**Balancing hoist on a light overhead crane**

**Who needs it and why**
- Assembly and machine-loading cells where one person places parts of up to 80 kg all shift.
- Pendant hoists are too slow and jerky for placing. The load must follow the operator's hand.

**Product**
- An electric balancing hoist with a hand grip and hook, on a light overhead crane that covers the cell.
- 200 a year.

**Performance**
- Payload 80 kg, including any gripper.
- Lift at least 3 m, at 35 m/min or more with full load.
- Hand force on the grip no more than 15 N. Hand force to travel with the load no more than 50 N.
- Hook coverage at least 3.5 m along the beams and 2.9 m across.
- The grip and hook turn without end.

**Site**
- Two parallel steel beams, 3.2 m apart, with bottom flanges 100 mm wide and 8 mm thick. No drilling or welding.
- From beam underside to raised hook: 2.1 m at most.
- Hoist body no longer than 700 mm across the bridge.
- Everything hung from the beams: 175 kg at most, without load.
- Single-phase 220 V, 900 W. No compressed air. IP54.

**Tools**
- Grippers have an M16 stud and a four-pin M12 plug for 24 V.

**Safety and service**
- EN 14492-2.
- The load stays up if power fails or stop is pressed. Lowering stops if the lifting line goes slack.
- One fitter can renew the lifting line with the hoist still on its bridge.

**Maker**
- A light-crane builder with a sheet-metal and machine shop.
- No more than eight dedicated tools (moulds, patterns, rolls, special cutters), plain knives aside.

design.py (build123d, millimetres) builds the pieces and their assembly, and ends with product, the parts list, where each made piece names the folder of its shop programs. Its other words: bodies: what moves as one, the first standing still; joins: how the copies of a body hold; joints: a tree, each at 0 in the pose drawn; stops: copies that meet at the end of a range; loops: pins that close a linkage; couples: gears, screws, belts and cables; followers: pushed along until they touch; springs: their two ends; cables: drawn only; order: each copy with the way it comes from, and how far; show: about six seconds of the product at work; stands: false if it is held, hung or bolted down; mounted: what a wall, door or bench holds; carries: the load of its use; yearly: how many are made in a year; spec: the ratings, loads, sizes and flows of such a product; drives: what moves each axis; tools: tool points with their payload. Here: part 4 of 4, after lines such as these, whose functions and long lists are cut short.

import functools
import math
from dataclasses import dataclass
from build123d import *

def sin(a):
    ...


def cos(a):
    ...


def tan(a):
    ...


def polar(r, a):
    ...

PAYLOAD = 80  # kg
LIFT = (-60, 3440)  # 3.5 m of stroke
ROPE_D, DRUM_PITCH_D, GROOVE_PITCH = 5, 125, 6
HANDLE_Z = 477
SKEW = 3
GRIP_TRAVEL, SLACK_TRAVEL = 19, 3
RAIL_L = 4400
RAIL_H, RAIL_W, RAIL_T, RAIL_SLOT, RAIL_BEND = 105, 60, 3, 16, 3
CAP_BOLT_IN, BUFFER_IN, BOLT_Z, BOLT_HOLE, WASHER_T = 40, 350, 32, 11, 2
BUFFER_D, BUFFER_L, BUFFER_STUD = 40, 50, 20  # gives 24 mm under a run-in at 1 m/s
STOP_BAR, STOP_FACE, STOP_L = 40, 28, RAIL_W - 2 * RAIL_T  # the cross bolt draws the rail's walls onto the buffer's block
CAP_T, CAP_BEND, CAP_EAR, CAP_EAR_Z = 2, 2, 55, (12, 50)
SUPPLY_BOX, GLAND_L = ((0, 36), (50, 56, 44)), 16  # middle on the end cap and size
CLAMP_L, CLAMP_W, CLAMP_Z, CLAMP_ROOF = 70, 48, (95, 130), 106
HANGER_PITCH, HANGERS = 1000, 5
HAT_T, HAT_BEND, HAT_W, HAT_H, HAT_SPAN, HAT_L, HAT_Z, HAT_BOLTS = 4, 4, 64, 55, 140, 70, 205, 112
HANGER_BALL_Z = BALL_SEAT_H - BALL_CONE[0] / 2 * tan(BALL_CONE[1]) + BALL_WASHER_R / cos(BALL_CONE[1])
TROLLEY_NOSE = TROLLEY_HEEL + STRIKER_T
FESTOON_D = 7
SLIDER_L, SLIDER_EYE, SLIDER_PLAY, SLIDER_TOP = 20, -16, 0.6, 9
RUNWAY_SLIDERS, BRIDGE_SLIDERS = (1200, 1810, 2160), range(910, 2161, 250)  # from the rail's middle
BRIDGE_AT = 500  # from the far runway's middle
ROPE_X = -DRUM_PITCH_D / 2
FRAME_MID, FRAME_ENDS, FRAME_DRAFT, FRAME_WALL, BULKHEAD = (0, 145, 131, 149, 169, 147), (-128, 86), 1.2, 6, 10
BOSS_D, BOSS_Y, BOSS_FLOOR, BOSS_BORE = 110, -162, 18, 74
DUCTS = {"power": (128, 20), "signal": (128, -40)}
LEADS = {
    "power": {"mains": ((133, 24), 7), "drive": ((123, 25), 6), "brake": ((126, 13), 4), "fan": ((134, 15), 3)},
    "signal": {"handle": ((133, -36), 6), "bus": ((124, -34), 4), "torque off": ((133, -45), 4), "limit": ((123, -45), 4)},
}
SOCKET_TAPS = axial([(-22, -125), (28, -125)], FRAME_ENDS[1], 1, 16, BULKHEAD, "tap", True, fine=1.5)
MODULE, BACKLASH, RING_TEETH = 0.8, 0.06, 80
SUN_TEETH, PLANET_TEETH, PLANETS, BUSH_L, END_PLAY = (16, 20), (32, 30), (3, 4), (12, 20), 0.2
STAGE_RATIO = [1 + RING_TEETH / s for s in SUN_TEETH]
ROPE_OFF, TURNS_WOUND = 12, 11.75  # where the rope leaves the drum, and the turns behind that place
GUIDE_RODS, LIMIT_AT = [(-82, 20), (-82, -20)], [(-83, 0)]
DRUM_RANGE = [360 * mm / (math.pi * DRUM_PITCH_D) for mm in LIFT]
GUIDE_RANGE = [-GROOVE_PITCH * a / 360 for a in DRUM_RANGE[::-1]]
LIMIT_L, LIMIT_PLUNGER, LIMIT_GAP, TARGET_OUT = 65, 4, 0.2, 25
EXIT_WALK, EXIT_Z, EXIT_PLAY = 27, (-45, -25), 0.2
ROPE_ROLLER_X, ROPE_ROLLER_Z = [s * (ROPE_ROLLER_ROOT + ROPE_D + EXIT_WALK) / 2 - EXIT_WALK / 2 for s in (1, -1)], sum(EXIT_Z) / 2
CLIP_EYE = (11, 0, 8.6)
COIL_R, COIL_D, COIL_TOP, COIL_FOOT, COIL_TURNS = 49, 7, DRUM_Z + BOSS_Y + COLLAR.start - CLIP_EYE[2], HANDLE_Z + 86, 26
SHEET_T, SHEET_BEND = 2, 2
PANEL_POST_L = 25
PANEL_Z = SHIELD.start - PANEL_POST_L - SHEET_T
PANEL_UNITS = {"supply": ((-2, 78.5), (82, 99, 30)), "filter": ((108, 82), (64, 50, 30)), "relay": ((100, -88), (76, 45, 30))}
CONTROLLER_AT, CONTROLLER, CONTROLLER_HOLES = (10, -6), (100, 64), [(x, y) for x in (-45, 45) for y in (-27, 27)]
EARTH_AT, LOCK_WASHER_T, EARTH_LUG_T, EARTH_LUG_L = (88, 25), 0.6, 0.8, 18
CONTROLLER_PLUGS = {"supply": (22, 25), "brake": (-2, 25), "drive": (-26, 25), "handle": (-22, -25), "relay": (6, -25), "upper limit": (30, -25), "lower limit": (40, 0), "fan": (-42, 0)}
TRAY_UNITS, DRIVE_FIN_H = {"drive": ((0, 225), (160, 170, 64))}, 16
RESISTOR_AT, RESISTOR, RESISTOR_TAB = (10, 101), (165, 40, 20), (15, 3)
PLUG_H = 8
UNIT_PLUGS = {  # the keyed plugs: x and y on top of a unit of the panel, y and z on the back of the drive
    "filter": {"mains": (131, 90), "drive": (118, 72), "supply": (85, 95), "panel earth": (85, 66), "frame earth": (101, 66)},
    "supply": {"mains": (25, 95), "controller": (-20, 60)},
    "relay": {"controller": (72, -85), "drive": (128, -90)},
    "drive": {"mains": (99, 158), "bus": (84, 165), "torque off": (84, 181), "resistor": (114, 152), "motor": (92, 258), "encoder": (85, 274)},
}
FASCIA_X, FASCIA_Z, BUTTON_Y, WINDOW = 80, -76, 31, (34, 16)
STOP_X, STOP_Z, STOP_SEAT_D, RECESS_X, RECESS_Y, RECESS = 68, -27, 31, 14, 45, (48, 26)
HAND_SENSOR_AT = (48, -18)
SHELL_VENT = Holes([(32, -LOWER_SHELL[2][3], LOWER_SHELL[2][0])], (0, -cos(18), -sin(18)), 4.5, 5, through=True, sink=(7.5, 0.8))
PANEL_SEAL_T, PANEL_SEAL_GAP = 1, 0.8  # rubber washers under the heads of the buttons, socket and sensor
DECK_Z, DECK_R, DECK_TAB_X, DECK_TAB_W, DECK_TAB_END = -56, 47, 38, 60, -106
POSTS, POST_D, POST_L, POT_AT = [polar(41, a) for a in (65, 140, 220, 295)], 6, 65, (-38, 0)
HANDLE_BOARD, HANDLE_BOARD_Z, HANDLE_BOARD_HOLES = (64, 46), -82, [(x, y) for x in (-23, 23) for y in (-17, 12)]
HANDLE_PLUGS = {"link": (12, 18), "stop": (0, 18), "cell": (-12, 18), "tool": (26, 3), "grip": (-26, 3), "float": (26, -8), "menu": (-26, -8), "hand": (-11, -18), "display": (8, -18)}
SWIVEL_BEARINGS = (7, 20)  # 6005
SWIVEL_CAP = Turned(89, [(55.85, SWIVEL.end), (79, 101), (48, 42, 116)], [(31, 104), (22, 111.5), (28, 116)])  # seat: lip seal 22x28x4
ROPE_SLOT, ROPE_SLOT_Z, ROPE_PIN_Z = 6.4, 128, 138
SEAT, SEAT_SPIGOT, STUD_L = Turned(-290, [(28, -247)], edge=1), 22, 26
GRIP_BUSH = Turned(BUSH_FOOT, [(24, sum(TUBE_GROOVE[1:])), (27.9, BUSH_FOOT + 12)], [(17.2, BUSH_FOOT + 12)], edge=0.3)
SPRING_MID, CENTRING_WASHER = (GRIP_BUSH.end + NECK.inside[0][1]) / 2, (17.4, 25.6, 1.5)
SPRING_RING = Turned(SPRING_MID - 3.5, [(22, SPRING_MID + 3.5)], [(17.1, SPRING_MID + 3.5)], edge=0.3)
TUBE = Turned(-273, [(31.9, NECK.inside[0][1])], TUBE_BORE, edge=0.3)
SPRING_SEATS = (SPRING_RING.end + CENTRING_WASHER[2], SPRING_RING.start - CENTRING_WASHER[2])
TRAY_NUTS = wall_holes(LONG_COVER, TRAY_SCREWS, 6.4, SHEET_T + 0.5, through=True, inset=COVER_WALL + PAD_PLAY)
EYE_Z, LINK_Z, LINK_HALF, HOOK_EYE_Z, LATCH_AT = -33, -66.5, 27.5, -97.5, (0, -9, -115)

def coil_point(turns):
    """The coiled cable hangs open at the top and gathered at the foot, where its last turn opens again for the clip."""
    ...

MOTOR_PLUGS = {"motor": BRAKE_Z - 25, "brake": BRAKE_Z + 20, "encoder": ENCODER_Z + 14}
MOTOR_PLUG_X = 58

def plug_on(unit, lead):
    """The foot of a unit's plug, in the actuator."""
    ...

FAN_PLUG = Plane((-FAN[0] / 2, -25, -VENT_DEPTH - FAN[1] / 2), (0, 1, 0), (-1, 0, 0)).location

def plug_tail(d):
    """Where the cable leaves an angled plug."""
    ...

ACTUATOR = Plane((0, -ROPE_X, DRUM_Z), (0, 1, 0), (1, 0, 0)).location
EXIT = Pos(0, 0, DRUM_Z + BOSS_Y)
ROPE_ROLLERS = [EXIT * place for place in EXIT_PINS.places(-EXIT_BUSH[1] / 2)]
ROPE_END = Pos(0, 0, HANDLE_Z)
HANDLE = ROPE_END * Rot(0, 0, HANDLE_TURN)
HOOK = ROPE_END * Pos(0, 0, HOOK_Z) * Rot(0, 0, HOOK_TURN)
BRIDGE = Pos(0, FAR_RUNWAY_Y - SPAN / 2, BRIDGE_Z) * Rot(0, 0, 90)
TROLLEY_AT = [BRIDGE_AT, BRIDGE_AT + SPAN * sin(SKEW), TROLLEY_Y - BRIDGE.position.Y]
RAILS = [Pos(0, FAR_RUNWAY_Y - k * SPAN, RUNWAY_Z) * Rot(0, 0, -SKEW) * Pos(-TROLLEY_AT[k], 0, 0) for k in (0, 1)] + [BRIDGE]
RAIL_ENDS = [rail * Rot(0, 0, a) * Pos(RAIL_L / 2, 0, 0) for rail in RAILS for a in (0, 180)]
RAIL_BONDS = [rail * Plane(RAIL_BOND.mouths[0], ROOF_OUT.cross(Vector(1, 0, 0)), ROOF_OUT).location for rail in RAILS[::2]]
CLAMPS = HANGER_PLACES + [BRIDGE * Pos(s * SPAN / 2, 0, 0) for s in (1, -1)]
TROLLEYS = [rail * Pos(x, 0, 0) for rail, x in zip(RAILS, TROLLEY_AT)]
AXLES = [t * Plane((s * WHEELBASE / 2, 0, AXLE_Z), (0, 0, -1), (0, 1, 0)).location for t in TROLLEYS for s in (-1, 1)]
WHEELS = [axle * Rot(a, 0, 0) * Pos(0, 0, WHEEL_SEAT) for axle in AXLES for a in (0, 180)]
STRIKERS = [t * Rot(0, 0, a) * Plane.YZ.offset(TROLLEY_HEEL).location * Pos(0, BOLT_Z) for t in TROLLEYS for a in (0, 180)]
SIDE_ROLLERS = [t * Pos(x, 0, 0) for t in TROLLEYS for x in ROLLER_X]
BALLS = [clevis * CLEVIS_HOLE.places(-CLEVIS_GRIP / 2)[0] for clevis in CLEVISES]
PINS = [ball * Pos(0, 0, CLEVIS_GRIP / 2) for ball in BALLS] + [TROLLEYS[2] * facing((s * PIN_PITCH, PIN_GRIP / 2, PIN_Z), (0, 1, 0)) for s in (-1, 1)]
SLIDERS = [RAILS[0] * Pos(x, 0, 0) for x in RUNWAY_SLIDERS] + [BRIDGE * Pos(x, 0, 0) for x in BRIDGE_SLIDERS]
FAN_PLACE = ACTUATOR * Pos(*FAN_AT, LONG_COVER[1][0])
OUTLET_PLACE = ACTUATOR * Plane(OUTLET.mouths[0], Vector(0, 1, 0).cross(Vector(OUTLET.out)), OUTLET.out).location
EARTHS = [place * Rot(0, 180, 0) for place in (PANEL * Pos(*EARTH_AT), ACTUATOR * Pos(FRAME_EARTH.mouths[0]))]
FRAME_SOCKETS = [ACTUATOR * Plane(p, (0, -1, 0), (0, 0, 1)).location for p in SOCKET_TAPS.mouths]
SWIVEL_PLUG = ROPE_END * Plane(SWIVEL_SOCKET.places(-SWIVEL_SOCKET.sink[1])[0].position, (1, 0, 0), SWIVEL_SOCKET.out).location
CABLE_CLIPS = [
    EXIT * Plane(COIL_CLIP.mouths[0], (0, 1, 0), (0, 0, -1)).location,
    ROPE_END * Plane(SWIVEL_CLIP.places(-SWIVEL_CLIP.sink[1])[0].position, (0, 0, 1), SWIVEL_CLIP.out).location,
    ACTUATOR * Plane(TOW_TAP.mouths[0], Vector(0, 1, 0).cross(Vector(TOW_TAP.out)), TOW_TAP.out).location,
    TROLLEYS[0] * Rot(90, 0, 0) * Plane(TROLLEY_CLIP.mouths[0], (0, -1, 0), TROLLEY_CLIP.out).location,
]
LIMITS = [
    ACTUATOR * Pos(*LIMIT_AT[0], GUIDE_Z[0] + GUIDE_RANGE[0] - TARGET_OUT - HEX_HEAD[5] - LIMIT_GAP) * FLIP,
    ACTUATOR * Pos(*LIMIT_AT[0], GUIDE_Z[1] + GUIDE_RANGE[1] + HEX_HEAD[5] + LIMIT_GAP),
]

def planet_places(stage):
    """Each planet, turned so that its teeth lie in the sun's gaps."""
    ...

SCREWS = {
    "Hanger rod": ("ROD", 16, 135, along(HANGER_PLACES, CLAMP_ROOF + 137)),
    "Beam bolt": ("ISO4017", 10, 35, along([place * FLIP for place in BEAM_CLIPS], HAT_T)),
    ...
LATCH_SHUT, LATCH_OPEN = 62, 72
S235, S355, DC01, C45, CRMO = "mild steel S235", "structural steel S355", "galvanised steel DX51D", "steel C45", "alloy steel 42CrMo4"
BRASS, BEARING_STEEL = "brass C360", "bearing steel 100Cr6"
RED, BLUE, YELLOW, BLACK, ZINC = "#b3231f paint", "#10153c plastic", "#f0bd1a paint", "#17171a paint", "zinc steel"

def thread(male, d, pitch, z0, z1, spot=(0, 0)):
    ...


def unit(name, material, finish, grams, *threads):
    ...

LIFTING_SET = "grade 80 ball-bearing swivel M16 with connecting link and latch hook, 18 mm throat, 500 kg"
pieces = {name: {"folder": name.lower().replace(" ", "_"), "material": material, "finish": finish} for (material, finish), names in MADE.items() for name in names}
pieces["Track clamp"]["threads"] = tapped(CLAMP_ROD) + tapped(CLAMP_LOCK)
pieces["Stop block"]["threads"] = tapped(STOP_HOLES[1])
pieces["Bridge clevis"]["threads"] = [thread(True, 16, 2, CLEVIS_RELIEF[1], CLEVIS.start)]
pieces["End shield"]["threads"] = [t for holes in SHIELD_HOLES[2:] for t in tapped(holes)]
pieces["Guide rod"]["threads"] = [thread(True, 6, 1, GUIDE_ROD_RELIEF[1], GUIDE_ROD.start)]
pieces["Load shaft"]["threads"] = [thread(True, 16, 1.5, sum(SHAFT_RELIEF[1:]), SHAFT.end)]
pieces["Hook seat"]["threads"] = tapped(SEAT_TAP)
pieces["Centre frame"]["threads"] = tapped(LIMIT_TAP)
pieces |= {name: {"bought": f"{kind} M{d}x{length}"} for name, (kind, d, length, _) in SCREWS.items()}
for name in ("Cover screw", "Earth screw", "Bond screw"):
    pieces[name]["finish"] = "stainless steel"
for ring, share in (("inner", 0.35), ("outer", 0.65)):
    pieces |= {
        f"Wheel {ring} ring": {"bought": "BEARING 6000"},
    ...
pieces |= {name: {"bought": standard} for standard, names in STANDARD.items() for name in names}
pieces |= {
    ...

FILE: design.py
    "Output key": unit("parallel key DIN 6885 A 6x6x36", C45, "steel", 10),
    "Sun key": unit("parallel key DIN 6885 A 6x6x14", C45, "steel", 4),
    "Motor key": unit("parallel key DIN 6885 A 6x6x22", C45, "steel", 6),
    "Shield circlip": unit("circlip DIN 472 62x2", "spring steel", "blackened steel", 12) | {"flexible": True},
    "Wheel circlip": unit("circlip DIN 471 10x1", "spring steel", "blackened steel", 0.4) | {"flexible": True},
    "Bush snap ring": unit("bore snap ring (circlip) SB 28x1.2", "spring steel", "blackened steel", 1.2) | {"flexible": True},
    "Guide pin": unit("hardened round-ended pin 5x18 with knurled shank", BEARING_STEEL, "steel", 2.6),
    "Spring pin": unit("spring pin ISO 8752 3x20", "spring steel", "blackened steel", 0.7),
    "Shaft washer": unit("shaft end washer 8.4x42x4", C45, ZINC, 42),
    "Inner shim": unit("shim washer 25x32x1", "spring steel", "steel", 2),
    "Outer shim": unit("shim washer 40x47x1", "spring steel", "steel", 4),
    "Lock nut": unit("bearing nut KMK 5, M25x1.5, with locking screw", C45, "steel", 34, thread(False, 25, 1.5, 0, 9)),
    "Panel post": unit("hexagon spacer M5x25, male and female", S235, ZINC, 10, thread(True, 5, 0.8, 0, -8), thread(False, 5, 0.8, PANEL_POST_L, PANEL_POST_L - 10)),
    "Post": unit("round spacer 6x65, tapped M3", "stainless steel 303", "steel", 11, thread(False, 3, 0.5, 0, POST_L)),
    "Swivel stud": unit(LIFTING_SET, CRMO, "blackened steel", 48, thread(True, 16, 2, 0, STUD_L)),
    "Swivel eye": unit(LIFTING_SET, CRMO, RED, 120),
    "Connecting link": unit(LIFTING_SET, CRMO, RED, 80),
    "Hook": unit(LIFTING_SET, CRMO, RED, 170),
    "Latch": unit(LIFTING_SET, "stainless steel 304", ZINC, 5),
}


# ================================================================ Product: bodies, joins and motion
def copies(name, first=None, last=None):
    """Copies first to last of a piece: the first so many with one number, all of a screw or the only one with none."""
    first, last = (first, last) if last else (1, first or (len(SCREWS[name][3]) if name in SCREWS else 1))
    return [f"{name}-{k}" for k in range(first, last + 1)]


def every(*names):
    return [copy for name in names for copy in copies(name)]


def set_of(k, each):
    """The copies in set number k, which has so many of each piece."""
    return [copy for name, n in each.items() for copy in copies(name, n * (k - 1) + 1, n * k)]


def trolley_copies(k):
    return set_of(k, {"Trolley plate": 1, "Striker": 2, "Axle": 2, "Side roller pin": 2, "Wheel inner ring": 4, "Wheel circlip": 4})


def runway_copies(k):
    pairs = dict.fromkeys(("Runway half", "End cap", "Stop block", "Buffer", "Rail bolt", "Rail nut"), 2)
    hangers = dict.fromkeys(("Track clamp", "Clamp screw", "Hanger rod", "Hanger nut", "Hanger pad", "Ball washer", "Hanger lock nut"), HANGERS)
    return set_of(k, pairs | hangers) + set_of(k + 2, {"Hanger nut": HANGERS})


def way_of(place, way=(0, 0, 1)):
    return [round(v, 6) for v in (place * Location(Vector(way).normalized())).position - place.position]


X, Y, UP = Vector(1, 0, 0), Vector(0, 1, 0), Vector(0, 0, 1)
RUNWAY = Vector(cos(SKEW), -sin(SKEW), 0)
STAGES = [("first", "Short bush", "carrier", "First carrier-1"), ("second", "Long bush", "drum", "Output carrier-1")]
RAIL_HALVES = copies("Runway half", 4) + copies("Bridge half", 2)
bodies = {
    "hangers": copies("Hanger bracket", 2 * HANGERS),
    "far runway": [*runway_copies(1), "Supply box-1", *copies("Unit screw", 9, 10), "Earth lock washer-4", "Earth lug-3", "Bond screw-1", "Bond nut-1"],
    "near runway": runway_copies(2),
    "far trolley": [*trolley_copies(1), "Ball outer ring-1", "Cable clip-4", "Clip screw-4"],
    "near trolley": [*trolley_copies(2), "Ball outer ring-2"],
    "bridge": [
        *(c for name in ("Bridge half", "Rail spacer", "Bridge clevis", "Clevis nut", "Bridge pin", "Pin clip", "Ball inner ring") for c in copies(name, 2)),
        *(c for name in ("End cap", "Stop block", "Buffer") for c in copies(name, 5, 6)),
        *copies("Rail bolt", 5, 8), *copies("Rail nut", 5, 8), *copies("Rail washer", 4), *copies("Track clamp", 11, 12), *copies("Clamp screw", 11, 12),
        "Supply box-2", *copies("Unit screw", 11, 12), "Earth lock washer-5", "Earth lug-4", "Bond screw-2", "Bond nut-2",
    ],
    "actuator": [
        *every("Centre frame", "Short cover", "Long cover", "Short gasket", "Long gasket", "Cover screw", "Lug bolt", "Mains inlet", "Mains plug", "Coil socket", "Coil plug"),
        *every("Collar", "Collar screw", "Exit bush", "Bush screw", "Coiled cable"), "Cable clip-1", "Cable clip-3", "Clip screw-1", "Clip screw-3",
        *every("Reducer mount", "Mount screw", "Input seal", "Ring gear", "Ring dowel", "Reducer nose", "Ring screw", "Output seal"),
        *every("Motor stator", "Motor brake", "Motor encoder", "Motor screw", "Drum inner ring"),
        *every("End shield", "Shield screw", "Shield outer ring", "Shield circlip", "Liner", "Liner screw"),
        *every("Panel", "Panel screw", "Power supply", "Mains filter", "Safety relay", "Controller board", "Controller screw", "Earth screw"),
        *every("Tray", "Tray screw", "Servo drive", "Braking resistor", "Resistor screw", "Filter fan", "Inlet mat", "Outlet filter", "Outlet mat"), *copies("Unit screw", 8),
        *(c for name in ("Suspension lug", "Breather", "Earth lug", "Guide rod", "Limit sensor", "Limit nut", "Rope roller inner ring", "Rope roller pin") for c in copies(name, 2)),
        *copies("Panel post", 4), *copies("Controller standoff", 4), *copies("Clinch nut", 5), *copies("Large grommet", 5), *copies("Sealing washer", 12),
        "Mount seal-1", "Shield seal-1", *copies("Liner sealing washer", 3), *copies("Sealing plug", 2),
        *every("Left power insert", "Left signal insert", "Right power insert", "Right signal insert"), *copies("Earth lock washer", 3),
        *trolley_copies(3), *copies("Suspension pin", 2), *copies("Pin clip", 3, 4),
    ],
    "drum": [
        *every("Drum", "Drum cover", "Drum screw", "Rope anchor", "Anchor screw", "Drum outer ring", "Shield inner ring", "Shaft washer", "Shaft screw"),
        *every("Output carrier", "Output key"), *copies("Second planet pin", 4), "Short bush-4",
    ],
    "carrier": [*every("First carrier", "Second sun"), *copies("First planet pin", 3)],
    "rotor": every("Motor rotor", "Motor key", "Coupling", "Coupling screw", "First sun", "Sun key"),
    "guide": [*every("Rope guide", "Lower target screw", "Target nut", "Upper target screw"), *copies("Guide pin", 2)],
    "rope end": every("Rope block", "Rope eye", "Rope pin", "Rope sleeve", "Sleeve screw"),
    "swivel": [
        *every("Swivel housing", "Swivel cap", "Cap seal", "Cap dowel", "Cap screw", "Slack spring", "Outer shim", "Bearing retainer", "Retainer screw"),
        *every("Slip ring stator", "Slip ring screw", "Slack sensor", "Slack sensor screw", "Swivel socket", "Swivel plug"), *copies("Swivel outer ring", 2), "Cable clip-2", "Clip screw-2",
    ],
    "handle": [
        *every("Handle core", "Inner shim", "Lock nut", "Slip ring rotor", "Slip ring sleeve", "Deck", "Load cell", "Cell screw", "Load shaft", "Shaft nut"),
        *every("Upper shell", "Shell screw", "Band", "Lower shell", "Post screw", "Floor screw", "Handle board", "Board screw", "Display"),
        *every("Stop button", "Stop nut", "Tool socket", "Hand sensor", "Potentiometer", "Spring ring", "Spring pin", "Hook seat", "Seat pin", "Hook nut", "Swivel stud"),
        *(c for name in ("Swivel inner ring", "Push button", "Sensor nut", "Band gasket", "Small grommet") for c in copies(name, 2)),
        *copies("Post", 4), *copies("Board standoff", 4), *copies("Panel nut", 3), *copies("Panel seal", 3),
        *every("Core seal", "Stop seal", "Sensor seal", "Neck wiper", "Shell vent"),
    ],
    "grip": [
        *every("Grip tube", "Grip", "Grip bush", "Bush snap ring"),
        *every("Grip neck", "Neck screw", "Driving collar", "Driver screw", "Potentiometer rod", "Rod screw"),
    ],
    "upper washer": ["Centring washer-1", "Upper spring-1"],
    "lower washer": ["Centring washer-2", "Lower spring-1"],
    "hook": every("Swivel eye", "Connecting link", "Hook"),  # these three hang loose in one another
    "latch": ["Latch-1"],
}
PRESSED = [
    *((f"{name}-{k + 1}", f"Trolley plate-{k // 2 + 1}") for name in ("Axle", "Side roller pin") for k in range(len(AXLES))),
    *zip(copies("Ball outer ring", 2), copies("Trolley plate", 2)),
    ("Input seal-1", "Reducer mount-1"), ("Output seal-1", "Reducer nose-1"), ("Ring dowel-1", "Reducer mount-1"),
    ("Short bush-4", "Output carrier-1"),
    ("Second sun-1", "First carrier-1"), ("Drum outer ring-1", "Drum-1"), ("Guide pin-1", "Rope guide-1"), ("Guide pin-2", "Rope guide-1"),
    *((c, "Panel-1") for c in [*copies("Controller standoff", 4), "Clinch nut-1"]),
    *((c, "Tray-1") for c in copies("Clinch nut", 2, 5)),
    *((c, "Exit bush-1") for c in copies("Rope roller pin", 2)),
    *((c, "Deck-1") for c in copies("Board standoff", 4)),
    *((f"{side} {duct} insert-1", "Centre frame-1") for side in ("Left", "Right") for duct in DUCTS),
    *((c, "Centre frame-1") for c in copies("Sealing plug", 2)),
    ("Cap dowel-1", "Swivel cap-1"), ("Cap seal-1", "Swivel cap-1"), ("Spring pin-1", "Load shaft-1"), ("Seat pin-1", "Hook seat-1"),
    ("Slip ring sleeve-1", "Slip ring rotor-1"), ("Slip ring sleeve-1", "Handle core-1"), ("Shell vent-1", "Lower shell-1"),
]
joins = [[a, b, "press"] for a, b in PRESSED] + [
    *([a, b, "weld"] for a, b in zip(RAIL_HALVES[::2], RAIL_HALVES[1::2])),  # seam welded along the neck
    *([f"Striker-{k + 1}", f"Trolley plate-{k // 2 + 1}", "weld"] for k in range(len(STRIKERS))),  # a MAG fillet on each side of the plate
    *([a, b, "snap"] for a, b in zip(copies("Large grommet", 5) + copies("Small grommet", 2), every("Panel", "Panel", "Panel", "Tray", "Tray", "Deck", "Deck"))),
    *([a, b, "snap"] for a, b in zip(copies("Wheel outer ring", len(WHEELS)), copies("Wheel", len(WHEELS)))),
    *([copy, "Long cover-1", "snap"] for copy in every("Filter fan", "Outlet filter")),
    ["Grip-1", "Grip tube-1", "overmould"],
    ["Display-1", "Band-1", "glue"],
    ["Neck wiper-1", "Lower shell-1", "glue"],
    ["Cable clip-1", "Coiled cable-1", "clamp"],
]


def joint(name, kind, on, moves, place, axis, limits=None, **more):
    return {"name": name, "type": kind, "on": on, "moves": moves, "at": place.position, "axis": axis, **({"range": list(limits)} if limits else {}), **more}


BRIDGE_REACH, TROLLEY_REACH = (RAIL_L / 2 - x - STOP_FACE - BUFFER_L - TROLLEY_NOSE for x in (CAP_BOLT_IN, BUFFER_IN))
BRIDGE_RANGE = (-BRIDGE_REACH - TROLLEY_AT[0], BRIDGE_REACH - TROLLEY_AT[0])
TROLLEY_RANGE = (-TROLLEY_REACH - TROLLEY_AT[2], TROLLEY_REACH - TROLLEY_AT[2])
joints = [
    *(joint(f"{name} sway", "hinge", "hangers", f"{name} runway", rail * Pos(0, 0, HAT_Z + HAT_T + HANGER_BALL_Z), RUNWAY) for name, rail in zip(("far", "near"), RAILS)),
    joint("bridge", "slide", "far runway", "far trolley", TROLLEYS[0], RUNWAY, BRIDGE_RANGE, after={"skew": -SKEW}),
    joint("near end", "slide", "near runway", "near trolley", TROLLEYS[1], RUNWAY),
    joint("skew", "hinge", "far trolley", "bridge", BALLS[0], UP, (-2 * SKEW, 0), after={"bridge": 0}),
    joint("trolley", "slide", "bridge", "actuator", TROLLEYS[2], Y, TROLLEY_RANGE),
    joint("drum", "hinge", "actuator", "drum", ACTUATOR, X, DRUM_RANGE),
    joint("carrier", "hinge", "actuator", "carrier", ACTUATOR, X),
    joint("rotor", "hinge", "actuator", "rotor", ACTUATOR, X),
    joint("guide", "slide", "actuator", "guide", ACTUATOR * Pos(*GUIDE_RODS[0], ROPE_OFF), X, GUIDE_RANGE),
    joint("lift", "cord", "actuator", "rope end", EXIT * Pos(0, 0, EXIT_Z[0]), -UP, LIFT),
    joint("slack", "slide", "rope end", "swivel", ROPE_END * Pos(0, 0, SWIVEL_CAP.end), UP, (0, SLACK_TRAVEL)),
    joint("handle swivel", "hinge", "swivel", "handle", ROPE_END * Pos(0, 0, SWIVEL_BEARINGS[1]), UP),
    joint("grip", "slide", "handle", "grip", HANDLE * Pos(0, 0, SPRING_MID), UP, (-GRIP_TRAVEL, GRIP_TRAVEL)),
    joint("upper washer", "slide", "handle", "upper washer", HANDLE * Pos(0, 0, SPRING_RING.end), UP, (0, GRIP_TRAVEL)),
    joint("lower washer", "slide", "handle", "lower washer", HANDLE * Pos(0, 0, SPRING_RING.start), -UP, (0, GRIP_TRAVEL)),
    joint("hook swivel", "hinge", "handle", "hook", HOOK * Pos(0, 0, -10), UP),
    joint("latch", "hinge", "hook", "latch", HOOK * Pos(LATCH_AT), way_of(HOOK, X), (0, LATCH_OPEN), holds_by=["Latch-1", "Hook-1"]),
]
loops = [{"between": ["bridge", "near trolley"], "at": BALLS[1].position, "type": "ball"}]
couples = [
    {"follows": "lift", "drive": "drum", "ratio": math.pi * DRUM_PITCH_D / 360, "drum": "Drum-1"},
    {"follows": "guide", "drive": "drum", "ratio": -GROOVE_PITCH / 360, "between": ["Guide pin-1", "Drum-1"]},
    {"follows": "carrier", "drive": "drum", "ratio": STAGE_RATIO[1], "between": ["Second sun-1", "Second planet-1"], "planet": True},
    {"follows": "rotor", "drive": "carrier", "ratio": STAGE_RATIO[0], "between": ["First sun-1", "First planet-1"], "planet": True},
]
for stage, (word, bush, carrier, carrier_copy) in enumerate(STAGES):
    for k, place in enumerate(planet_places(stage), 1):
        name, planet = f"{word} planet {k}", f"{word.title()} planet-{k}"
        bodies[name] = [planet, f"{bush}-{k}"]
        joins += [[f"{bush}-{k}", planet, "press"], [f"{word.title()} planet pin-{k}", carrier_copy, "press"]]
        joints.append(joint(name, "hinge", carrier, name, place, X))
        couples.append({"follows": name, "drive": carrier, "ratio": -RING_TEETH / PLANET_TEETH[stage], "between": [planet, "Ring gear-1"], "planet": True})
for k, place in enumerate(ROPE_ROLLERS, 1):
    bodies[f"rope roller {k}"] = [f"Rope roller outer ring-{k}"]
    joints.append(joint(f"rope roller {k}", "hinge", "actuator", f"rope roller {k}", place, Y))
TROLLEY_BODIES = [("far trolley", "bridge"), ("near trolley", "near end"), ("actuator", "trolley")]
for k, place in enumerate(SIDE_ROLLERS):
    name = f"side roller {k + 1}"
    bodies[name] = [f"Side roller-{k + 1}"]
    joints.append(joint(name, "hinge", TROLLEY_BODIES[k // 2][0], name, place, UP))
for k, place in enumerate(WHEELS):
    name, (on, drive) = f"wheel {k + 1}", TROLLEY_BODIES[k // 4]
    bodies[name] = [f"Wheel-{k + 1}", f"Wheel outer ring-{k + 1}"]
    joints.append(joint(name, "hinge", on, name, place, way_of(place)))
    couples.append({"follows": name, "drive": drive, "between": [RAIL_HALVES[k // 4 * 2 + k % 2], f"Wheel-{k + 1}"], "friction": True})
FESTOONS = [(1, RUNWAY_SLIDERS, "far runway", RUNWAY, "bridge", BRIDGE_RANGE), (len(RUNWAY_SLIDERS) + 1, BRIDGE_SLIDERS, "bridge", Y, "trolley", TROLLEY_RANGE)]
for first, spots, on, way, drive, limits in FESTOONS:
    for k, x in enumerate(spots):
        name, share = f"slider {first + k}", (RAIL_L / 2 - (len(spots) - k - 0.5) * SLIDER_L - x) / limits[1]
        bodies[name] = [f"Cable slider-{first + k}", f"Slider screw-{first + k}", f"Slider nut-{first + k}"]
        joints.append(joint(name, "slide", on, name, SLIDERS[first + k - 1], way, [share * v for v in limits]))
        couples.append({"follows": name, "drive": drive, "ratio": share, "cable": True})
followers = [{"joint": name, "between": [bodies[name][0], "Grip tube-1"], "toward": -1} for name in ("upper washer", "lower washer")]
stops = [
    {"joint": name, "at": value, "between": [a, b]}
    for name, value, a, b in (
        ("bridge", BRIDGE_RANGE[0], "Striker-2", "Buffer-2"),
        ("bridge", BRIDGE_RANGE[1], "Striker-1", "Buffer-1"),
        ("trolley", TROLLEY_RANGE[0], "Striker-6", "Buffer-6"),
        ("trolley", TROLLEY_RANGE[1], "Striker-5", "Buffer-5"),
        ("slack", 0, "Swivel cap-1", "Rope block-1"),
        ("slack", SLACK_TRAVEL, "Swivel cap-1", "Rope sleeve-1"),
        ("grip", -GRIP_TRAVEL, "Grip bush-1", "Hook seat-1"),
        ("grip", GRIP_TRAVEL, "Grip neck-1", "Load cell-1"),
        ("upper washer", 0, "Centring washer-1", "Spring ring-1"),
        ("lower washer", 0, "Centring washer-2", "Spring ring-1"),
    )
]
springs = [
    {"copy": copy, "from": [a, [0, 0, HANDLE_Z + z0]], "to": [b, [0, 0, HANDLE_Z + z1]]}
    for copy, a, z0, b, z1 in (
        ("Upper spring-1", "upper washer", SPRING_SEATS[0], "grip", TUBE.end),
        ("Lower spring-1", "lower washer", SPRING_SEATS[1], "grip", GRIP_BUSH.end),
        ("Slack spring-1", "swivel", SWIVEL_CAP.inside[0][1], "rope end", SWIVEL_CAP.start),
        ("Coiled cable-1", "actuator", COIL_TOP - HANDLE_Z, "swivel", COIL_FOOT - HANDLE_Z),  # a cable that recoils and carries no load
    )
]


# ================================================================ Product: order of assembly
def put(names, way=None, travel=40, **more):
    names = [names] if isinstance(names, str) else list(names)
    return {"put": names, **({"from": list(way), "travel": travel} if way is not None else {}), **more}


def group(name, steps, way=None, travel=40):
    return [{"group": name, "steps": steps}, put("@" + name, way, travel)]


def drive_in(name, first=1, last=None):
    """Screws go in along their own axes; those that lie alike share a step."""
    _, _, length, places = SCREWS[name]
    ways = {}
    for k in range(first, (last or len(places)) + 1):
        ways.setdefault(tuple(way_of(places[k - 1])), []).append(f"{name}-{k}")
    return [put(names, way, length + 2) for way, names in ways.items()]


def bearing(name, k=1):
    return [f"{name} inner ring-{k}", f"{name} outer ring-{k}"]


def rail_steps(k, first, last):
    """A rail with its clamps, each slid on from the nearer end."""
    rail, steps = RAILS[k - 1], []
    spots = {n: (rail.inverse() * CLAMPS[n - 1]).position.X for n in range(first, last + 1)}
    for n in sorted(spots, key=lambda n: abs(spots[n])):
        steps.append(put(f"Track clamp-{n}", way_of(rail, X if spots[n] > 0 else -X), RAIL_L / 2 - abs(spots[n]) + CLAMP_L))
    return [put(RAIL_HALVES[2 * k - 2]), put(RAIL_HALVES[2 * k - 1], way_of(rail, -Y)), *steps, *drive_in("Clamp screw", first, last)]


def runway_steps(k):
    first, last = HANGERS * (k - 1) + 1, HANGERS * k
    nuts = [put(copies("Hanger nut", first + 2 * HANGERS * n, last + 2 * HANGERS * n), UP, 120) for n in range(2)]
    heads = [put(copies(name, first, last), UP, 70) for name in ("Hanger pad", "Hanger bracket", "Ball seat", "Ball washer", "Hanger lock nut")]
    clips, clip_nuts = (put(copies(name, 2 * first - 1, 2 * last), UP) for name in ("Beam clip", "Beam nut"))
    return [*rail_steps(k, first, last), *drive_in("Hanger rod", first, last), *nuts, *heads, clips, *drive_in("Beam bolt", 2 * first - 1, 2 * last), clip_nuts]


def trolley_steps(k):
    side, pair = way_of(TROLLEYS[k - 1], Y), (2 * k - 1, 2 * k)
    steps = [put(f"Trolley plate-{k}"), *(put(f"Striker-{n}", way_of(STRIKERS[n - 1])) for n in pair)]
    steps += [put(bearing("Ball", k), side)] * (k <= len(BALLS))
    steps += [put(copies("Axle", *pair), side), put(copies("Side roller", *pair), side), put(copies("Side roller pin", *pair), -UP)]
    for n in range(4 * k - 3, 4 * k + 1):
        out = way_of(WHEELS[n - 1])
        steps += [*group(f"wheel {n}", [put(f"Wheel-{n}"), put(bearing("Wheel", n), out)], out), put(f"Wheel circlip-{n}", out)]
    return steps


def pin_steps(k):
    pin = (copies("Bridge pin", 2) + copies("Suspension pin", 2))[k - 1]
    return [put(pin, way_of(PINS[k - 1])), put(f"Pin clip-{k}", way_of(PINS[k - 1], -X), 20)]

def bolt_steps(k, buffer=None, between=(), after=()):
    """A cross bolt: its spacer, or its block with the buffer, slides in from the rail's end."""
    end = RAIL_ENDS[(buffer or k) - 1]
    out, side, reach = way_of(end, X), Vector(way_of(end, Y)), BUFFER_IN + 90
    stop = [put(f"Stop block-{buffer}"), put(f"Buffer-{buffer}", way_of(end, -X))]
    spacer = group(f"buffer {buffer}", stop, out, reach) if buffer else [put(f"Rail spacer-{k - 4}", out, reach)]
    return [*spacer, *between, *drive_in("Rail bolt", k, k), *after, put(f"Rail nut-{k}", -side)]


def end_steps(k):
    """What closes a rail's end; the first and the fifth have a terminal box, and the rail's earth lug."""
    out, side = (Vector(way_of(RAIL_ENDS[k - 1], way)) for way in (X, Y))
    bond, cap = [], [put(f"End cap-{k}", out, 70)]
    if k % 4 == 1:
        n = k // 4 + 1
        roof = way_of(RAIL_BONDS[n - 1])
        bond = [put(f"Earth lock washer-{n + 3}", roof), put(f"Earth lug-{n + 2}", roof), *drive_in("Bond screw", n, n)]
        bond.append(put(f"Bond nut-{n}", path=[list(Vector(roof) * -12), list(out * 70)]))
        cap = group(f"end {k}", [put(f"End cap-{k}"), put(f"Supply box-{n}", out), *drive_in("Unit screw", 2 * n + 7, 2 * n + 8)], out, 70)
    if k <= 4:
        return bond + bolt_steps(k, k, cap)
    return bolt_steps(k + 2, k, [put(f"Rail washer-{k - 4}", side)], [put(f"Rail washer-{k - 2}", -side)]) + bond + bolt_steps(k, None, cap)


def planet_steps(stage):
    word, bush, *_ = STAGES[stage]
    steps = [put(copies(f"{word.title()} planet pin", PLANETS[stage]), X)]
    for k in range(1, PLANETS[stage] + 1):
        steps += group(f"{word} planet {k}", [put(f"{word.title()} planet-{k}"), put(f"{bush}-{k}", X)], X)
    return steps


reducer_steps = [
    put("Reducer mount-1"), put("Mount seal-1", -X, 90), put("Input seal-1", X, 80), put("Ring dowel-1", -X), put("Ring gear-1", -X),
    *group("first stage", [put("First carrier-1"), put("Second sun-1", -X), *planet_steps(0)], -X, 70),
    *group("second stage", [put("Output carrier-1"), put("Short bush-4", X), *planet_steps(1)], -X, 70),
    *group("nose", [put("Reducer nose-1"), put("Output seal-1", X)], -X, 90),
    *drive_in("Ring screw"), put("Output key-1", Y),
]
drum_steps = [
    put("Drum-1"), put(bearing("Drum"), X), put("Drum cover-1", -X), *drive_in("Drum screw"), put("Rope anchor-1", -UP), *drive_in("Anchor screw"),
]
guide_steps = [
    put("Rope guide-1"), put(copies("Guide pin", 2), Y), *drive_in("Upper target screw"), *group("target", [put("Lower target screw-1"), put("Target nut-1", X)], -X),
]
cartridge_steps = [
    put("End shield-1"), put("Shield seal-1", X), put("Liner-1", X), put(copies("Liner sealing washer", 3), -X), *drive_in("Liner screw"),
    put(bearing("Shield"), -X), put("Shield circlip-1", -X),
    *group("drum", drum_steps, X, 180),
    *group("guide", guide_steps, -Y),
    put(copies("Guide rod", 2), X, 220),
]
bush_steps = [put("Exit bush-1"), *(put(bearing("Rope roller", k), UP) for k in (1, 2)), put(copies("Rope roller pin", 2), -Y)]
motor_steps = [
    put(every("Motor stator", "Motor rotor", "Motor brake", "Motor encoder")), put("Motor key-1", Y), put("Coupling-1", -X),
    *group("sun", [put("First sun-1"), put("Sun key-1", Y)], -X), *drive_in("Coupling screw"),
]
panel_steps = [
    put("Panel-1"), put([*copies("Controller standoff", 4), "Clinch nut-1"], X), put(every("Power supply", "Mains filter", "Safety relay"), -X),
    *drive_in("Unit screw", 1, 6), put("Controller board-1", -X), *drive_in("Controller screw"), put(copies("Large grommet", 3), -X),
    put("Earth lock washer-1", -X), put("Earth lug-1", -X), *drive_in("Earth screw", 1, 1),
]
tray_steps = [
    put("Tray-1"), put(copies("Large grommet", 4, 5), -UP), *(put(f"Clinch nut-{k}", way_of(ACTUATOR, -Vector(h.out)), 10) for k, h in enumerate(TRAY_NUTS, 2)),
    put("Servo drive-1", UP, 60), *drive_in("Unit screw", 7, 8),
]
long_cover_steps = [put("Long cover-1"), put(every("Filter fan", "Inlet mat"), X, 60), put(every("Outlet filter", "Outlet mat"), way_of(OUTLET_PLACE))]
actuator_steps = [
    put("Centre frame-1"), put(every("Mains inlet", "Coil socket"), X), put("Breather-1", UP), put("Breather-2", -UP),
    put(every("Left power insert", "Left signal insert"), -X, 60), put(every("Right power insert", "Right signal insert"), X, 60),
    put("Earth lock washer-2", -X), put("Earth lug-2", -X), put("Earth lock washer-3", -Y), *drive_in("Earth screw", 2, 3),
    *group("cartridge", cartridge_steps, -X, 260), *drive_in("Shield screw"),
    # The reducer only slides: into the drum's bearing, and with its key into the drum's cover, where it is seen from the other end
    *group("reducer", reducer_steps, X, 250), *drive_in("Mount screw"), put("Shaft washer-1", -X, 60), *drive_in("Shaft screw"),
    *group("motor", motor_steps, X, 130), *drive_in("Motor screw"),
    put("Limit sensor-1", -X, 120), put("Limit nut-1", -X), put("Limit sensor-2", X, 120), put("Limit nut-2", X, 60), put(copies("Sealing plug", 2), X),
    *group("collar", [put("Collar-1"), *group("bush", bush_steps, UP, 60), *drive_in("Bush screw")], -UP), *drive_in("Collar screw"),
    put(copies("Panel post", 4), -X), *group("panel", panel_steps, -X), *drive_in("Panel screw"),
    put("Braking resistor-1", X, 60), *drive_in("Resistor screw"), *group("tray", tray_steps, X, 260), *drive_in("Tray screw"),
    put("Short gasket-1", -X, 100), put("Long gasket-1", X, 260), put("Short cover-1", -X, 100), *group("long cover", long_cover_steps, X, 260),
    *(put(f"Sealing washer-{k}", way_of(place), 10) for k, place in enumerate(SCREWS["Cover screw"][3], 1)), *drive_in("Cover screw"),
    put(copies("Suspension lug", 2), UP), *drive_in("Lug bolt"), *group("trolley 3", trolley_steps(3), UP, 60), *pin_steps(3), *pin_steps(4),
]
FRONT, SIDE = Vector(way_of(HANDLE, X)), Vector(way_of(HANDLE, Y))
deck_steps = [
    put("Deck-1"), put(copies("Small grommet", 2), UP), put(copies("Board standoff", 4), -FRONT, 12), put(copies("Post", 4), -UP), *drive_in("Post screw"),
    put(every("Potentiometer", "Potentiometer rod"), UP, 60), put("Sensor nut-2", -UP, 70), put("Handle board-1", FRONT), *drive_in("Board screw"),
]
swivel_steps = [
    put("Swivel housing-1"), put(bearing("Swivel", 1), UP, 100), put(every("Inner shim", "Outer shim"), UP, 100), put(bearing("Swivel", 2), UP, 100),
]
cap_steps = [put("Swivel cap-1"), put("Cap seal-1", UP), put("Cap dowel-1", -UP), put("Slack spring-1", -UP), put("Rope block-1", -UP, 80)]
upper_shell_steps = [
    put("Upper shell-1"), put("Stop seal-1", FRONT), put("Stop button-1", FRONT, 50), put("Stop nut-1", -FRONT, 30),
    put("Panel seal-3", SIDE), put("Tool socket-1", SIDE), put("Panel nut-3", -SIDE, 10),
]
band_steps = [
    put("Band-1"), put("Display-1", -FRONT), put(copies("Panel seal", 2), FRONT), put(copies("Push button", 2), FRONT),
    put(copies("Panel nut", 2), -FRONT, 20), put("Band gasket-1", UP), put("Band gasket-2", -UP),
]
lower_shell_steps = [
    put("Lower shell-1"), put("Sensor seal-1", -UP), put("Hand sensor-1", -UP), put("Sensor nut-1", UP), put("Neck wiper-1", UP),
    put("Shell vent-1", way_of(HANDLE, Vector(SHELL_VENT.out)), 10),
]
# The grip is cured on its tube in the mould, not pushed on
grip_steps = [put("Grip tube-1"), put("Grip-1", -UP, 130)]
retainer_steps = [
    put("Bearing retainer-1"), put(every("Slip ring stator", "Slip ring rotor"), UP), *drive_in("Slip ring screw"), put("Slip ring sleeve-1", -UP),
    put("Slack sensor-1", UP), *drive_in("Slack sensor screw"),
]
hook_steps = [put(every("Swivel stud", "Swivel eye", "Connecting link", "Hook", "Latch")), put("Hook nut-1", UP)]
handle_steps = [
    put("Handle core-1"), put("Core seal-1", UP, 60), *group("upper shell", upper_shell_steps, UP, 110), *drive_in("Shell screw"),
    *group("swivel", swivel_steps, UP, 60), put("Lock nut-1", UP, 70),
    # The slip ring's lead is drawn down the core and out of its side while the core is open below, and plugged in before the band goes on
    *group("retainer", retainer_steps, UP, 70), *drive_in("Retainer screw"), put("Swivel socket-1", Y),
    *group("deck", deck_steps, -UP, 60),
    *group("cell", [put("Load cell-1"), put("Load shaft-1", -UP), put("Shaft nut-1", UP)], -UP, 90), *drive_in("Cell screw"),
    *group("neck", [put("Grip neck-1"), put("Driving collar-1", UP), *drive_in("Driver screw")], -UP, 200), *drive_in("Rod screw"),
    *group("band", band_steps, -UP, 240),
    *group("lower shell", lower_shell_steps, -UP, 190), *drive_in("Floor screw"),
    put("Upper spring-1", -UP, 160), put("Centring washer-1", -UP, 120), put("Spring ring-1", -UP, 120), put("Spring pin-1", FRONT),
    *group("grip", grip_steps, -UP, 160), *drive_in("Neck screw"),
    put("Centring washer-2", -UP, 120), put("Lower spring-1", -UP, 120), put("Grip bush-1", -UP, 70), put("Bush snap ring-1", -UP, 70),
    put("Hook seat-1", -UP), put("Seat pin-1", FRONT, aside={copy: [0, 0, GRIP_TRAVEL] for copy in bodies["grip"] + bodies["upper washer"]}),  # with the grip lifted
    *group("cap", cap_steps, UP), *drive_in("Cap screw"),
    put("Rope eye-1", UP), put("Rope pin-1", Y), put("Rope sleeve-1", UP, 100), *drive_in("Sleeve screw"),
    *group("hook", hook_steps, -UP),
]
bridge_steps = rail_steps(3, 11, 12)
for k in (1, 2):
    bridge_steps += group(f"clevis {k}", [put(f"Bridge clevis-{k}"), put(f"Clevis nut-{k}", -UP)], UP)
    bridge_steps += [*group(f"trolley {k}", trolley_steps(k), UP, 60), *pin_steps(k)]
# The rope and the cables have no steps; each goes in with the parts at its ends
order = [
    *group("far runway", runway_steps(1)),
    *group("near runway", runway_steps(2), -UP),
    *group("bridge", bridge_steps, RUNWAY, RAIL_L / 2),
    *group("actuator", actuator_steps, Y, RAIL_L / 2),
    *(put(f"Cable slider-{k}", way_of(place, X), RAIL_L / 3) for k, place in enumerate(SLIDERS, 1)),
    *drive_in("Slider screw"), *(put(f"Slider nut-{k}", way_of(place, -Y), 12) for k, place in enumerate(SLIDERS, 1)),
    *(step for k in range(1, len(RAIL_ENDS) + 1) for step in end_steps(k)),
    *group("coil", [put("Coiled cable-1"), put("Cable clip-1", X, 6), put("Cable clip-2", -Y, 6)], -UP), *drive_in("Clip screw", 1, 1),
    *group("handle", handle_steps, -UP, 170), *drive_in("Clip screw", 2, 2),
    put("Swivel plug-1", Y), put(every("Mains plug", "Coil plug"), X), put("Cable clip-3", Y), *drive_in("Clip screw", 3, 3),
    put("Cable clip-4", Y), *drive_in("Clip screw", 4, 4),
]


# ================================================================ Product: rope and cables
EARTH_LEAD = "#8fb021 plastic"


def waypoint(body, frame, point, way):
    return [body, (frame * Location(Vector(point))).position, way_of(frame, way)]


def route(body, frame, corners, reach):
    """Waypoints along straight runs; each corner is rounded over reach."""
    p = [Vector(c) for c in corners]
    runs = [b - a for a, b in zip(p, p[1:])]
    sharp = [0, *(tan(a.get_angle(b) / 2) + 1e-6 for a, b in zip(runs, runs[1:])), 0]
    points = [(p[0], runs[0])]
    for k, (a, b) in enumerate(zip(runs, runs[1:]), 1):
        cut = min(reach, a.length * sharp[k] / (sharp[k] + sharp[k - 1]), b.length * sharp[k] / (sharp[k] + sharp[k + 1]))
        points += [(p[k] - a.normalized() * cut, a), (p[k] + b.normalized() * cut, b)]
    points.append((p[-1], runs[-1]))
    return [waypoint(body, frame, q, way) for k, (q, way) in enumerate(points) if k == 0 or (q - points[k - 1][0]).length > 0.5]


def cable(d, through, finish="black rubber"):
    return {"d": d, "finish": finish, "through": through}


def in_housing(d, *corners, finish="black rubber"):
    return cable(d, route("actuator", ACTUATOR, corners, 5 * d), finish)


def over_panel(a, b, level):
    """Two corners that carry a cable across the panel, clear of its units."""
    return [(p.X, p.Y, PANEL_Z - level) for p in (Vector(a), Vector(b))]


def jumper(d, a, b, level, finish="black rubber"):
    return in_housing(d, a, *over_panel(a, b, level), b, finish=finish)


def ducted(lead, start, level, z, *corners):
    """A lead from the panel, along its duct as far as z, and on through the corners."""
    spot, d = (LEADS["power"] | LEADS["signal"])[lead]
    return in_housing(d, start, *over_panel(start, spot, level), (*spot, z), *corners)


def to_board(d, plug, *corners, lift=17):
    """A lead in the handle that ends in its plug on the board."""
    y, z = HANDLE_PLUGS[plug]
    face = DECK_TAB_X - SHEET_T + 9.6
    return cable(d, route("handle", HANDLE, [*corners, (face + lift, y, HANDLE_BOARD_Z + z), (face + 4, y, HANDLE_BOARD_Z + z)], 5 * d))


def festoon(rail, start, spots, first, sags):
    """Hanging loops from start through each slider."""
    through, eye = [], SLIDER_L / 2
    for k, (x0, x1, sag) in enumerate(zip([start, *spots], spots, sags)):
        before, slider, span = f"slider {first + k - 1}", f"slider {first + k}", x1 - x0
        steep = min(math.degrees(math.atan(4 * sag / span)) + 8, 90)
        dx, dz = eye + 26 * sin(steep), SLIDER_EYE - 26 * (1 - cos(steep))
        if k:
            through.append(waypoint(before, rail, (x0 + dx, 0, dz), (cos(steep), 0, -sin(steep))))
        if span < 2 * sag:
            r = max(span / 5, 28)
            through += [waypoint(slider, rail, (x0 + span / 2 + r * sin(a), 0, r - sag - r * cos(a)), (cos(a), 0, sin(a))) for a in (-75, 0, 75)]
        else:
            through.append(waypoint(slider, rail, (x0 + span / 2, 0, -sag), X))
        through += [waypoint(slider, rail, (x1 - dx, 0, dz), (cos(steep), 0, sin(steep))), *(waypoint(slider, rail, (x1 + s, 0, SLIDER_EYE), X) for s in (-eye, eye))]
    return through


BOX_X = CAP_BEND + CAP_T + SUPPLY_BOX[1][2] / 2
BOX_SIDE, BOX_Z = SUPPLY_BOX[1][0] / 2 + GLAND_L, SUPPLY_BOX[0][1]
BOX_LOW, BOX_HIGH = (BOX_Z + s * (SUPPLY_BOX[1][1] / 2 + GLAND_L) for s in (-1, 1))


def last_loop(body, end, sag):
    """From the last slider into the terminal box"""
    return route(body, end, [(-4, 0, -46), (-4, 0, -sag), (BOX_X + 50, 0, -sag), (BOX_X, 0, -90), (BOX_X, 0, BOX_LOW)], 40)


def rail_earth(body, end, bond):
    tail = (end.inverse() * bond * Pos(0, -EARTH_LUG_L, 3)).position
    corners = [tail, tail + X * 10, (BOX_X - 15, BOX_SIDE + 14, tail.Z + 12), (BOX_X, BOX_SIDE + 18, BOX_Z), (BOX_X, BOX_SIDE, BOX_Z)]
    return cable(3, route(body, end, corners, 15), EARTH_LEAD)


rope = [
    waypoint("actuator", ACTUATOR, (*polar(-ROPE_X, 180 - 45 * k), ROPE_OFF - GROOVE_PITCH * k / 8), (*polar(math.pi * DRUM_PITCH_D, 270 - 45 * k), GROOVE_PITCH))
    for k in range(round(8 * TURNS_WOUND), 0, -1)
]
rope += route("actuator", ACTUATOR, [(ROPE_X, y, z) for y, z in ((0, ROPE_OFF), (BOSS_Y + ROPE_ROLLER_Z, 0), (BOSS_Y + EXIT_Z[0], 0))], 4)
rope.append(waypoint("rope end", ROPE_END, (0, 0, ROPE_PIN_Z + 66), -UP))

mains_tail, coil_tail = ((socket * Location(plug_tail(16))).position for socket in FRAME_SOCKETS)
swivel_tail, tow = (SWIVEL_PLUG * Location(plug_tail(12))).position, (CABLE_CLIPS[2] * Location(CLIP_EYE)).position
coil_top, coil_foot = (coil_point(turns) + UP * COIL_FOOT for turns in (0, COIL_TURNS + 0.25))
plate_x, plate_y, plate_z = (TROLLEYS[0].inverse() * CABLE_CLIPS[3] * Location(CLIP_EYE)).position
over_the_end = [(BOX_X, 0, BOX_HIGH), (BOX_X, 0, RAIL_H + 22), (-180, 0, RAIL_H + 5), (-300, 0, RAIL_H + 5)]
past_the_trolley = [(plate_x - 32, 130, plate_z - 30), (plate_x - 32, plate_y, plate_z), (plate_x + 32, plate_y, plate_z), (plate_x + 40, 0, -270)]
bridge_festoon = route("actuator", Location(), [mains_tail, mains_tail - UP * 105, (tow.X, tow.Y, mains_tail.Z - 75), tow + UP * 50, tow + Vector(0, 65, 50), tow + Vector(-35, 70, -20)], 45)
bridge_festoon += festoon(BRIDGE, TROLLEY_AT[2] + 250, BRIDGE_SLIDERS, len(RUNWAY_SLIDERS) + 1, (330, 290, 290, 300, 310, 310))
bridge_festoon += last_loop("bridge", RAIL_ENDS[4], 130)
runway_festoon = route("bridge", RAIL_ENDS[4], over_the_end, 26) + route("far trolley", TROLLEYS[0], past_the_trolley, 26)
runway_festoon += festoon(RAILS[0], BRIDGE_AT - 50, RUNWAY_SLIDERS, 1, (430, 375, 370)) + last_loop("far runway", RAIL_ENDS[0], 800)

SUPPLY, FILTER, RELAY, DRIVE = ({lead: (plug_on(name, lead) * Pos(0, 0, PLUG_H)).position for lead in UNIT_PLUGS[name]} for name in (*PANEL_UNITS, *TRAY_UNITS))
PLUG = {name: (CONTROLLER_AT[0] - x, CONTROLLER_AT[1] + y, PANEL_Z - 14) for name, (x, y) in CONTROLLER_PLUGS.items()}
LIMIT_TAIL = [(ACTUATOR.inverse() * place * Pos(0, 0, LIMIT_L)).position for place in LIMITS]
MAINS_SOCKET, COIL_SOCKET = (place.position for place in SOCKET_TAPS.places(-16))
PANEL_EARTH_TAIL, FRAME_EARTH_TAIL = ((ACTUATOR.inverse() * place * Pos(0, -EARTH_LUG_L, 3)).position for place in EARTHS)
FAN_TAIL = (ACTUATOR.inverse() * FAN_PLACE * FAN_PLUG * Pos(0, 0, PLUG_H)).position
RESISTOR_TAIL = Vector(*RESISTOR_AT, FRAME_ENDS[1] + RESISTOR[2]) + X * 55
MOTOR_PLUG = {name: (MOTOR_PLUG_X, 0, z) for name, z in MOTOR_PLUGS.items()}
# Supply rails
#   220 V AC, 5 A (12 A for seconds): the site's isolator and breaker -> the runway's terminal box -> festoon 3 x 1.5 mm2 -> the bridge's box ->
#     festoon -> mains plug -> fused filter -> servo drive and 24 V supply; earth from each box to a lug on its rail, to a screw of its own
#     on the frame and on the panel, and by their cables to drive and motor
#   24 V DC, 2.1 A: supply -> controller J1 -> brake 0.5 A, fan 0.1 A, safety relay, and by the coiled cable the handle and its tool socket, fused at 0.5 A
#   3.3 V, under 0.1 A: a step-down module on each board
# Loads and inputs
#   motor, 4.5 A rated, 13.5 A peak: servo drive, 4 x 1.5 mm2; encoder and braking resistor: servo drive; drive commands: CAN from controller J3
#   brake: controller J2, through three switches in series, each read back: the safety relay's contact, the drive's brake contact (J3), which
#     opens whenever the drive gives no torque, and Q1
#   final limit switches: controller J6 and J7, in series with the safety relay's own supply; a button on the controller bridges them to drive off
#   stop button, two NC channels: handle board -> slip ring -> coiled cable -> controller J4, J5 -> safety relay, which opens the drive's
#     safe torque off and the brake's feed; a broken coiled cable does the same
#   slack sensor: swivel socket -> coiled cable -> controller J4; fan: controller J8, with slack to draw the cover off
#   load cell, potentiometer, hand sensor, buttons, display: handle board -> CAN through the slip ring and the coiled cable
cables = [
    cable(ROPE_D, rope, "stainless steel"),
    cable(FESTOON_D, bridge_festoon),
    cable(FESTOON_D, runway_festoon),
    *(rail_earth(*rail) for rail in zip(("far runway", "bridge"), RAIL_ENDS[::4], RAIL_BONDS)),
    cable(COIL_D, route("actuator", Location(), [coil_tail, coil_tail - UP * 135, coil_top + Vector(52, 12, -80), coil_top + Vector(40, 0, 3), coil_top], 35)),
    cable(COIL_D, route("swivel", Location(), [coil_foot, *(coil_foot + Vector(p) for p in ((0, -52, -12), (102, -52, -45), (114, 20, -50))), swivel_tail + X * 35, swivel_tail], 50)),
    # mains, motor, brake and fan
    ducted("mains", FILTER["mains"], 65, -100, (147, 24, -60), (147, -70, -40), (60, -118, -20), MAINS_SOCKET - UP * 35, MAINS_SOCKET),
    ducted("drive", FILTER["drive"], 61, 158, DRIVE["mains"] + X * 31, DRIVE["mains"]),
    jumper(5, FILTER["supply"], SUPPLY["mains"], 60),
    *(
        in_housing(3, FILTER[lead], *over_panel(FILTER[lead], tail - Y * run, 53), tail - Y * run, tail, finish=EARTH_LEAD)
        for lead, tail, run in (("panel earth", PANEL_EARTH_TAIL, 18), ("frame earth", FRAME_EARTH_TAIL, 33))
    ),
    jumper(4, SUPPLY["controller"], PLUG["supply"], 56, "red plastic"),
    in_housing(7, DRIVE["motor"], DRIVE["motor"] + X * 24, (112, 0, 258), (95, 0, MOTOR_PLUGS["motor"]), MOTOR_PLUG["motor"], finish="orange plastic"),
    in_housing(5, DRIVE["encoder"], DRIVE["encoder"] + X * 30, (118, 0, 274), (85, 0, MOTOR_PLUGS["encoder"]), MOTOR_PLUG["encoder"], finish="green plastic"),
    in_housing(4, DRIVE["resistor"], DRIVE["resistor"] + X * 18, RESISTOR_TAIL + Vector(41, 13, 17), RESISTOR_TAIL + UP * 17, RESISTOR_TAIL),
    ducted("brake", PLUG["brake"], 38, 110, (88, 22, 140), (88, 22, 195), (80, 0, MOTOR_PLUGS["brake"]), MOTOR_PLUG["brake"]),
    ducted("fan", PLUG["fan"], 44, 290, (110, -30, 305), (-80, -30, 305), FAN_TAIL - X * 50, FAN_TAIL),
    # signals
    ducted("bus", PLUG["drive"], 32, 120, (108, -34, 165), DRIVE["bus"] + X * 20, DRIVE["bus"]),
    jumper(5, PLUG["relay"], RELAY["controller"], 58),
    ducted("torque off", RELAY["drive"], 56, 130, (120, -45, 172), DRIVE["torque off"] + Vector(32, 0, -9), DRIVE["torque off"]),
    ducted("handle", PLUG["handle"], 42, -40, (146, -36, 10), (110, -100, 30), COIL_SOCKET - UP * 25, COIL_SOCKET),
    jumper(4, LIMIT_TAIL[0], PLUG["lower limit"], 34),
    ducted("limit", PLUG["upper limit"], 60, 115, (123, -62, 150), (-60, -62, 160), LIMIT_TAIL[1] + UP * 25, LIMIT_TAIL[1]),
    # swivel and handle
    cable(2, route("swivel", ROPE_END, [(0, 28, 65), (0, 7, 65)], 10)),
    cable(2, route("swivel", ROPE_END, [(4, -15, 58), (17, -12, 58), (15, 10, 60), (1, 19, 62), (1, 28, 62)], 10)),
    to_board(2.5, "link", (0, 0, 32), (0, 0, -32), (-3, 38, -32), (-3, 38, -66), (20, 47, -66), (56, 35, -63)),
    to_board(1.5, "tool", (RECESS_X, 38 + PANEL_SEAL_GAP, STOP_Z), (RECESS_X, 31, STOP_Z), (10, 31, -40), (1, 38, -47), (1, 38, -62), (18, 45, -72), (50, 43, -90), lift=12),
    to_board(2, "stop", (STOP_X - 26, 0, STOP_Z - 7.5), (STOP_X - 26, 0, -46), (60, 0, -48)),
    to_board(2, "cell", (*polar(29, 312), -66), (30, -36, -66), (55, -36, -64)),
    to_board(1.5, "grip", (POT_AT[0], -6, -25), (POT_AT[0] + 2, -18, -25), (-20, -33, -32), (-2, -38, -42), (-2, -38, -64), (18, -46, -72), (52, -43, -79), lift=11),
    to_board(1.5, "hand", (*HAND_SENSOR_AT, -112 - PANEL_SEAL_GAP), (*HAND_SENSOR_AT, -106.5), (63, -22, -106.5), lift=17),
    *(to_board(1.2, name, (FASCIA_X + PANEL_SEAL_GAP - 15, s * BUTTON_Y, FASCIA_Z), (58, s * BUTTON_Y, FASCIA_Z), (58, s * 36, -88), lift=12) for name, s in (("float", 1), ("menu", -1))),
    to_board(1.5, "display", (FASCIA_X - 8, 8, FASCIA_Z - 4), (64, 8, FASCIA_Z - 4)),
]

product = {
    "name": "Servo balancing hoist, 80 kg, on a light crane",
    "yearly": 200,
    "pieces": pieces,
    "bodies": bodies,
    "joins": joins,
    "joints": joints,
    "stops": stops,
    "loops": loops,
    "couples": couples,
    "followers": followers,
    "springs": springs,
    "cables": cables,
    "order": order,
    # 2.4 Nm rated and 7.1 Nm peak at 3000 rpm, through 30 to 1 at 90%. The load cell stops a lift at 1.1 times the rated load,
    # and the drive's own torque limit holds a snagged rope to 1.6 times, as EN 14492-2 asks
    "drives": [{"joint": "drum", "by": ["Motor stator-1", "Motor rotor-1"], "rated": 64, "peak": 190, "speed": 600, "brake": True}],
    "tools": [{"on": "Hook-1", "at": (HOOK * Pos(0, 0, -159)).position, "payload_kg": PAYLOAD}],
    "carries": [{"on": ["Hook-1"], "newtons": 9.81 * PAYLOAD}],
    "stands": False,
    "mounted": copies("Hanger bracket", 2 * HANGERS),
    "show": [
        {"move": {"grip": -GRIP_TRAVEL, "handle swivel": -70}, "seconds": 0.6},
        {"move": {"drum": 600}, "seconds": 1.4},
        {"move": {"grip": 0, "hook swivel": 140, "latch": LATCH_OPEN}, "seconds": 0.6},
        {"move": {"grip": GRIP_TRAVEL, "latch": 0}, "seconds": 0.4},
        {"move": {"drum": 100}, "seconds": 1.2},
        {"move": {"grip": 0, "bridge": -600, "skew": -SKEW, "trolley": -500}, "seconds": 1.4},
        {"move": {"bridge": 0, "skew": 0, "trolley": 0, "drum": 0, "handle swivel": 0, "hook swivel": 0}, "seconds": 1.4},
    ],
    "spec": {"grams": 140000, "volts": 220, "watts": 900, "ip": 54},
}
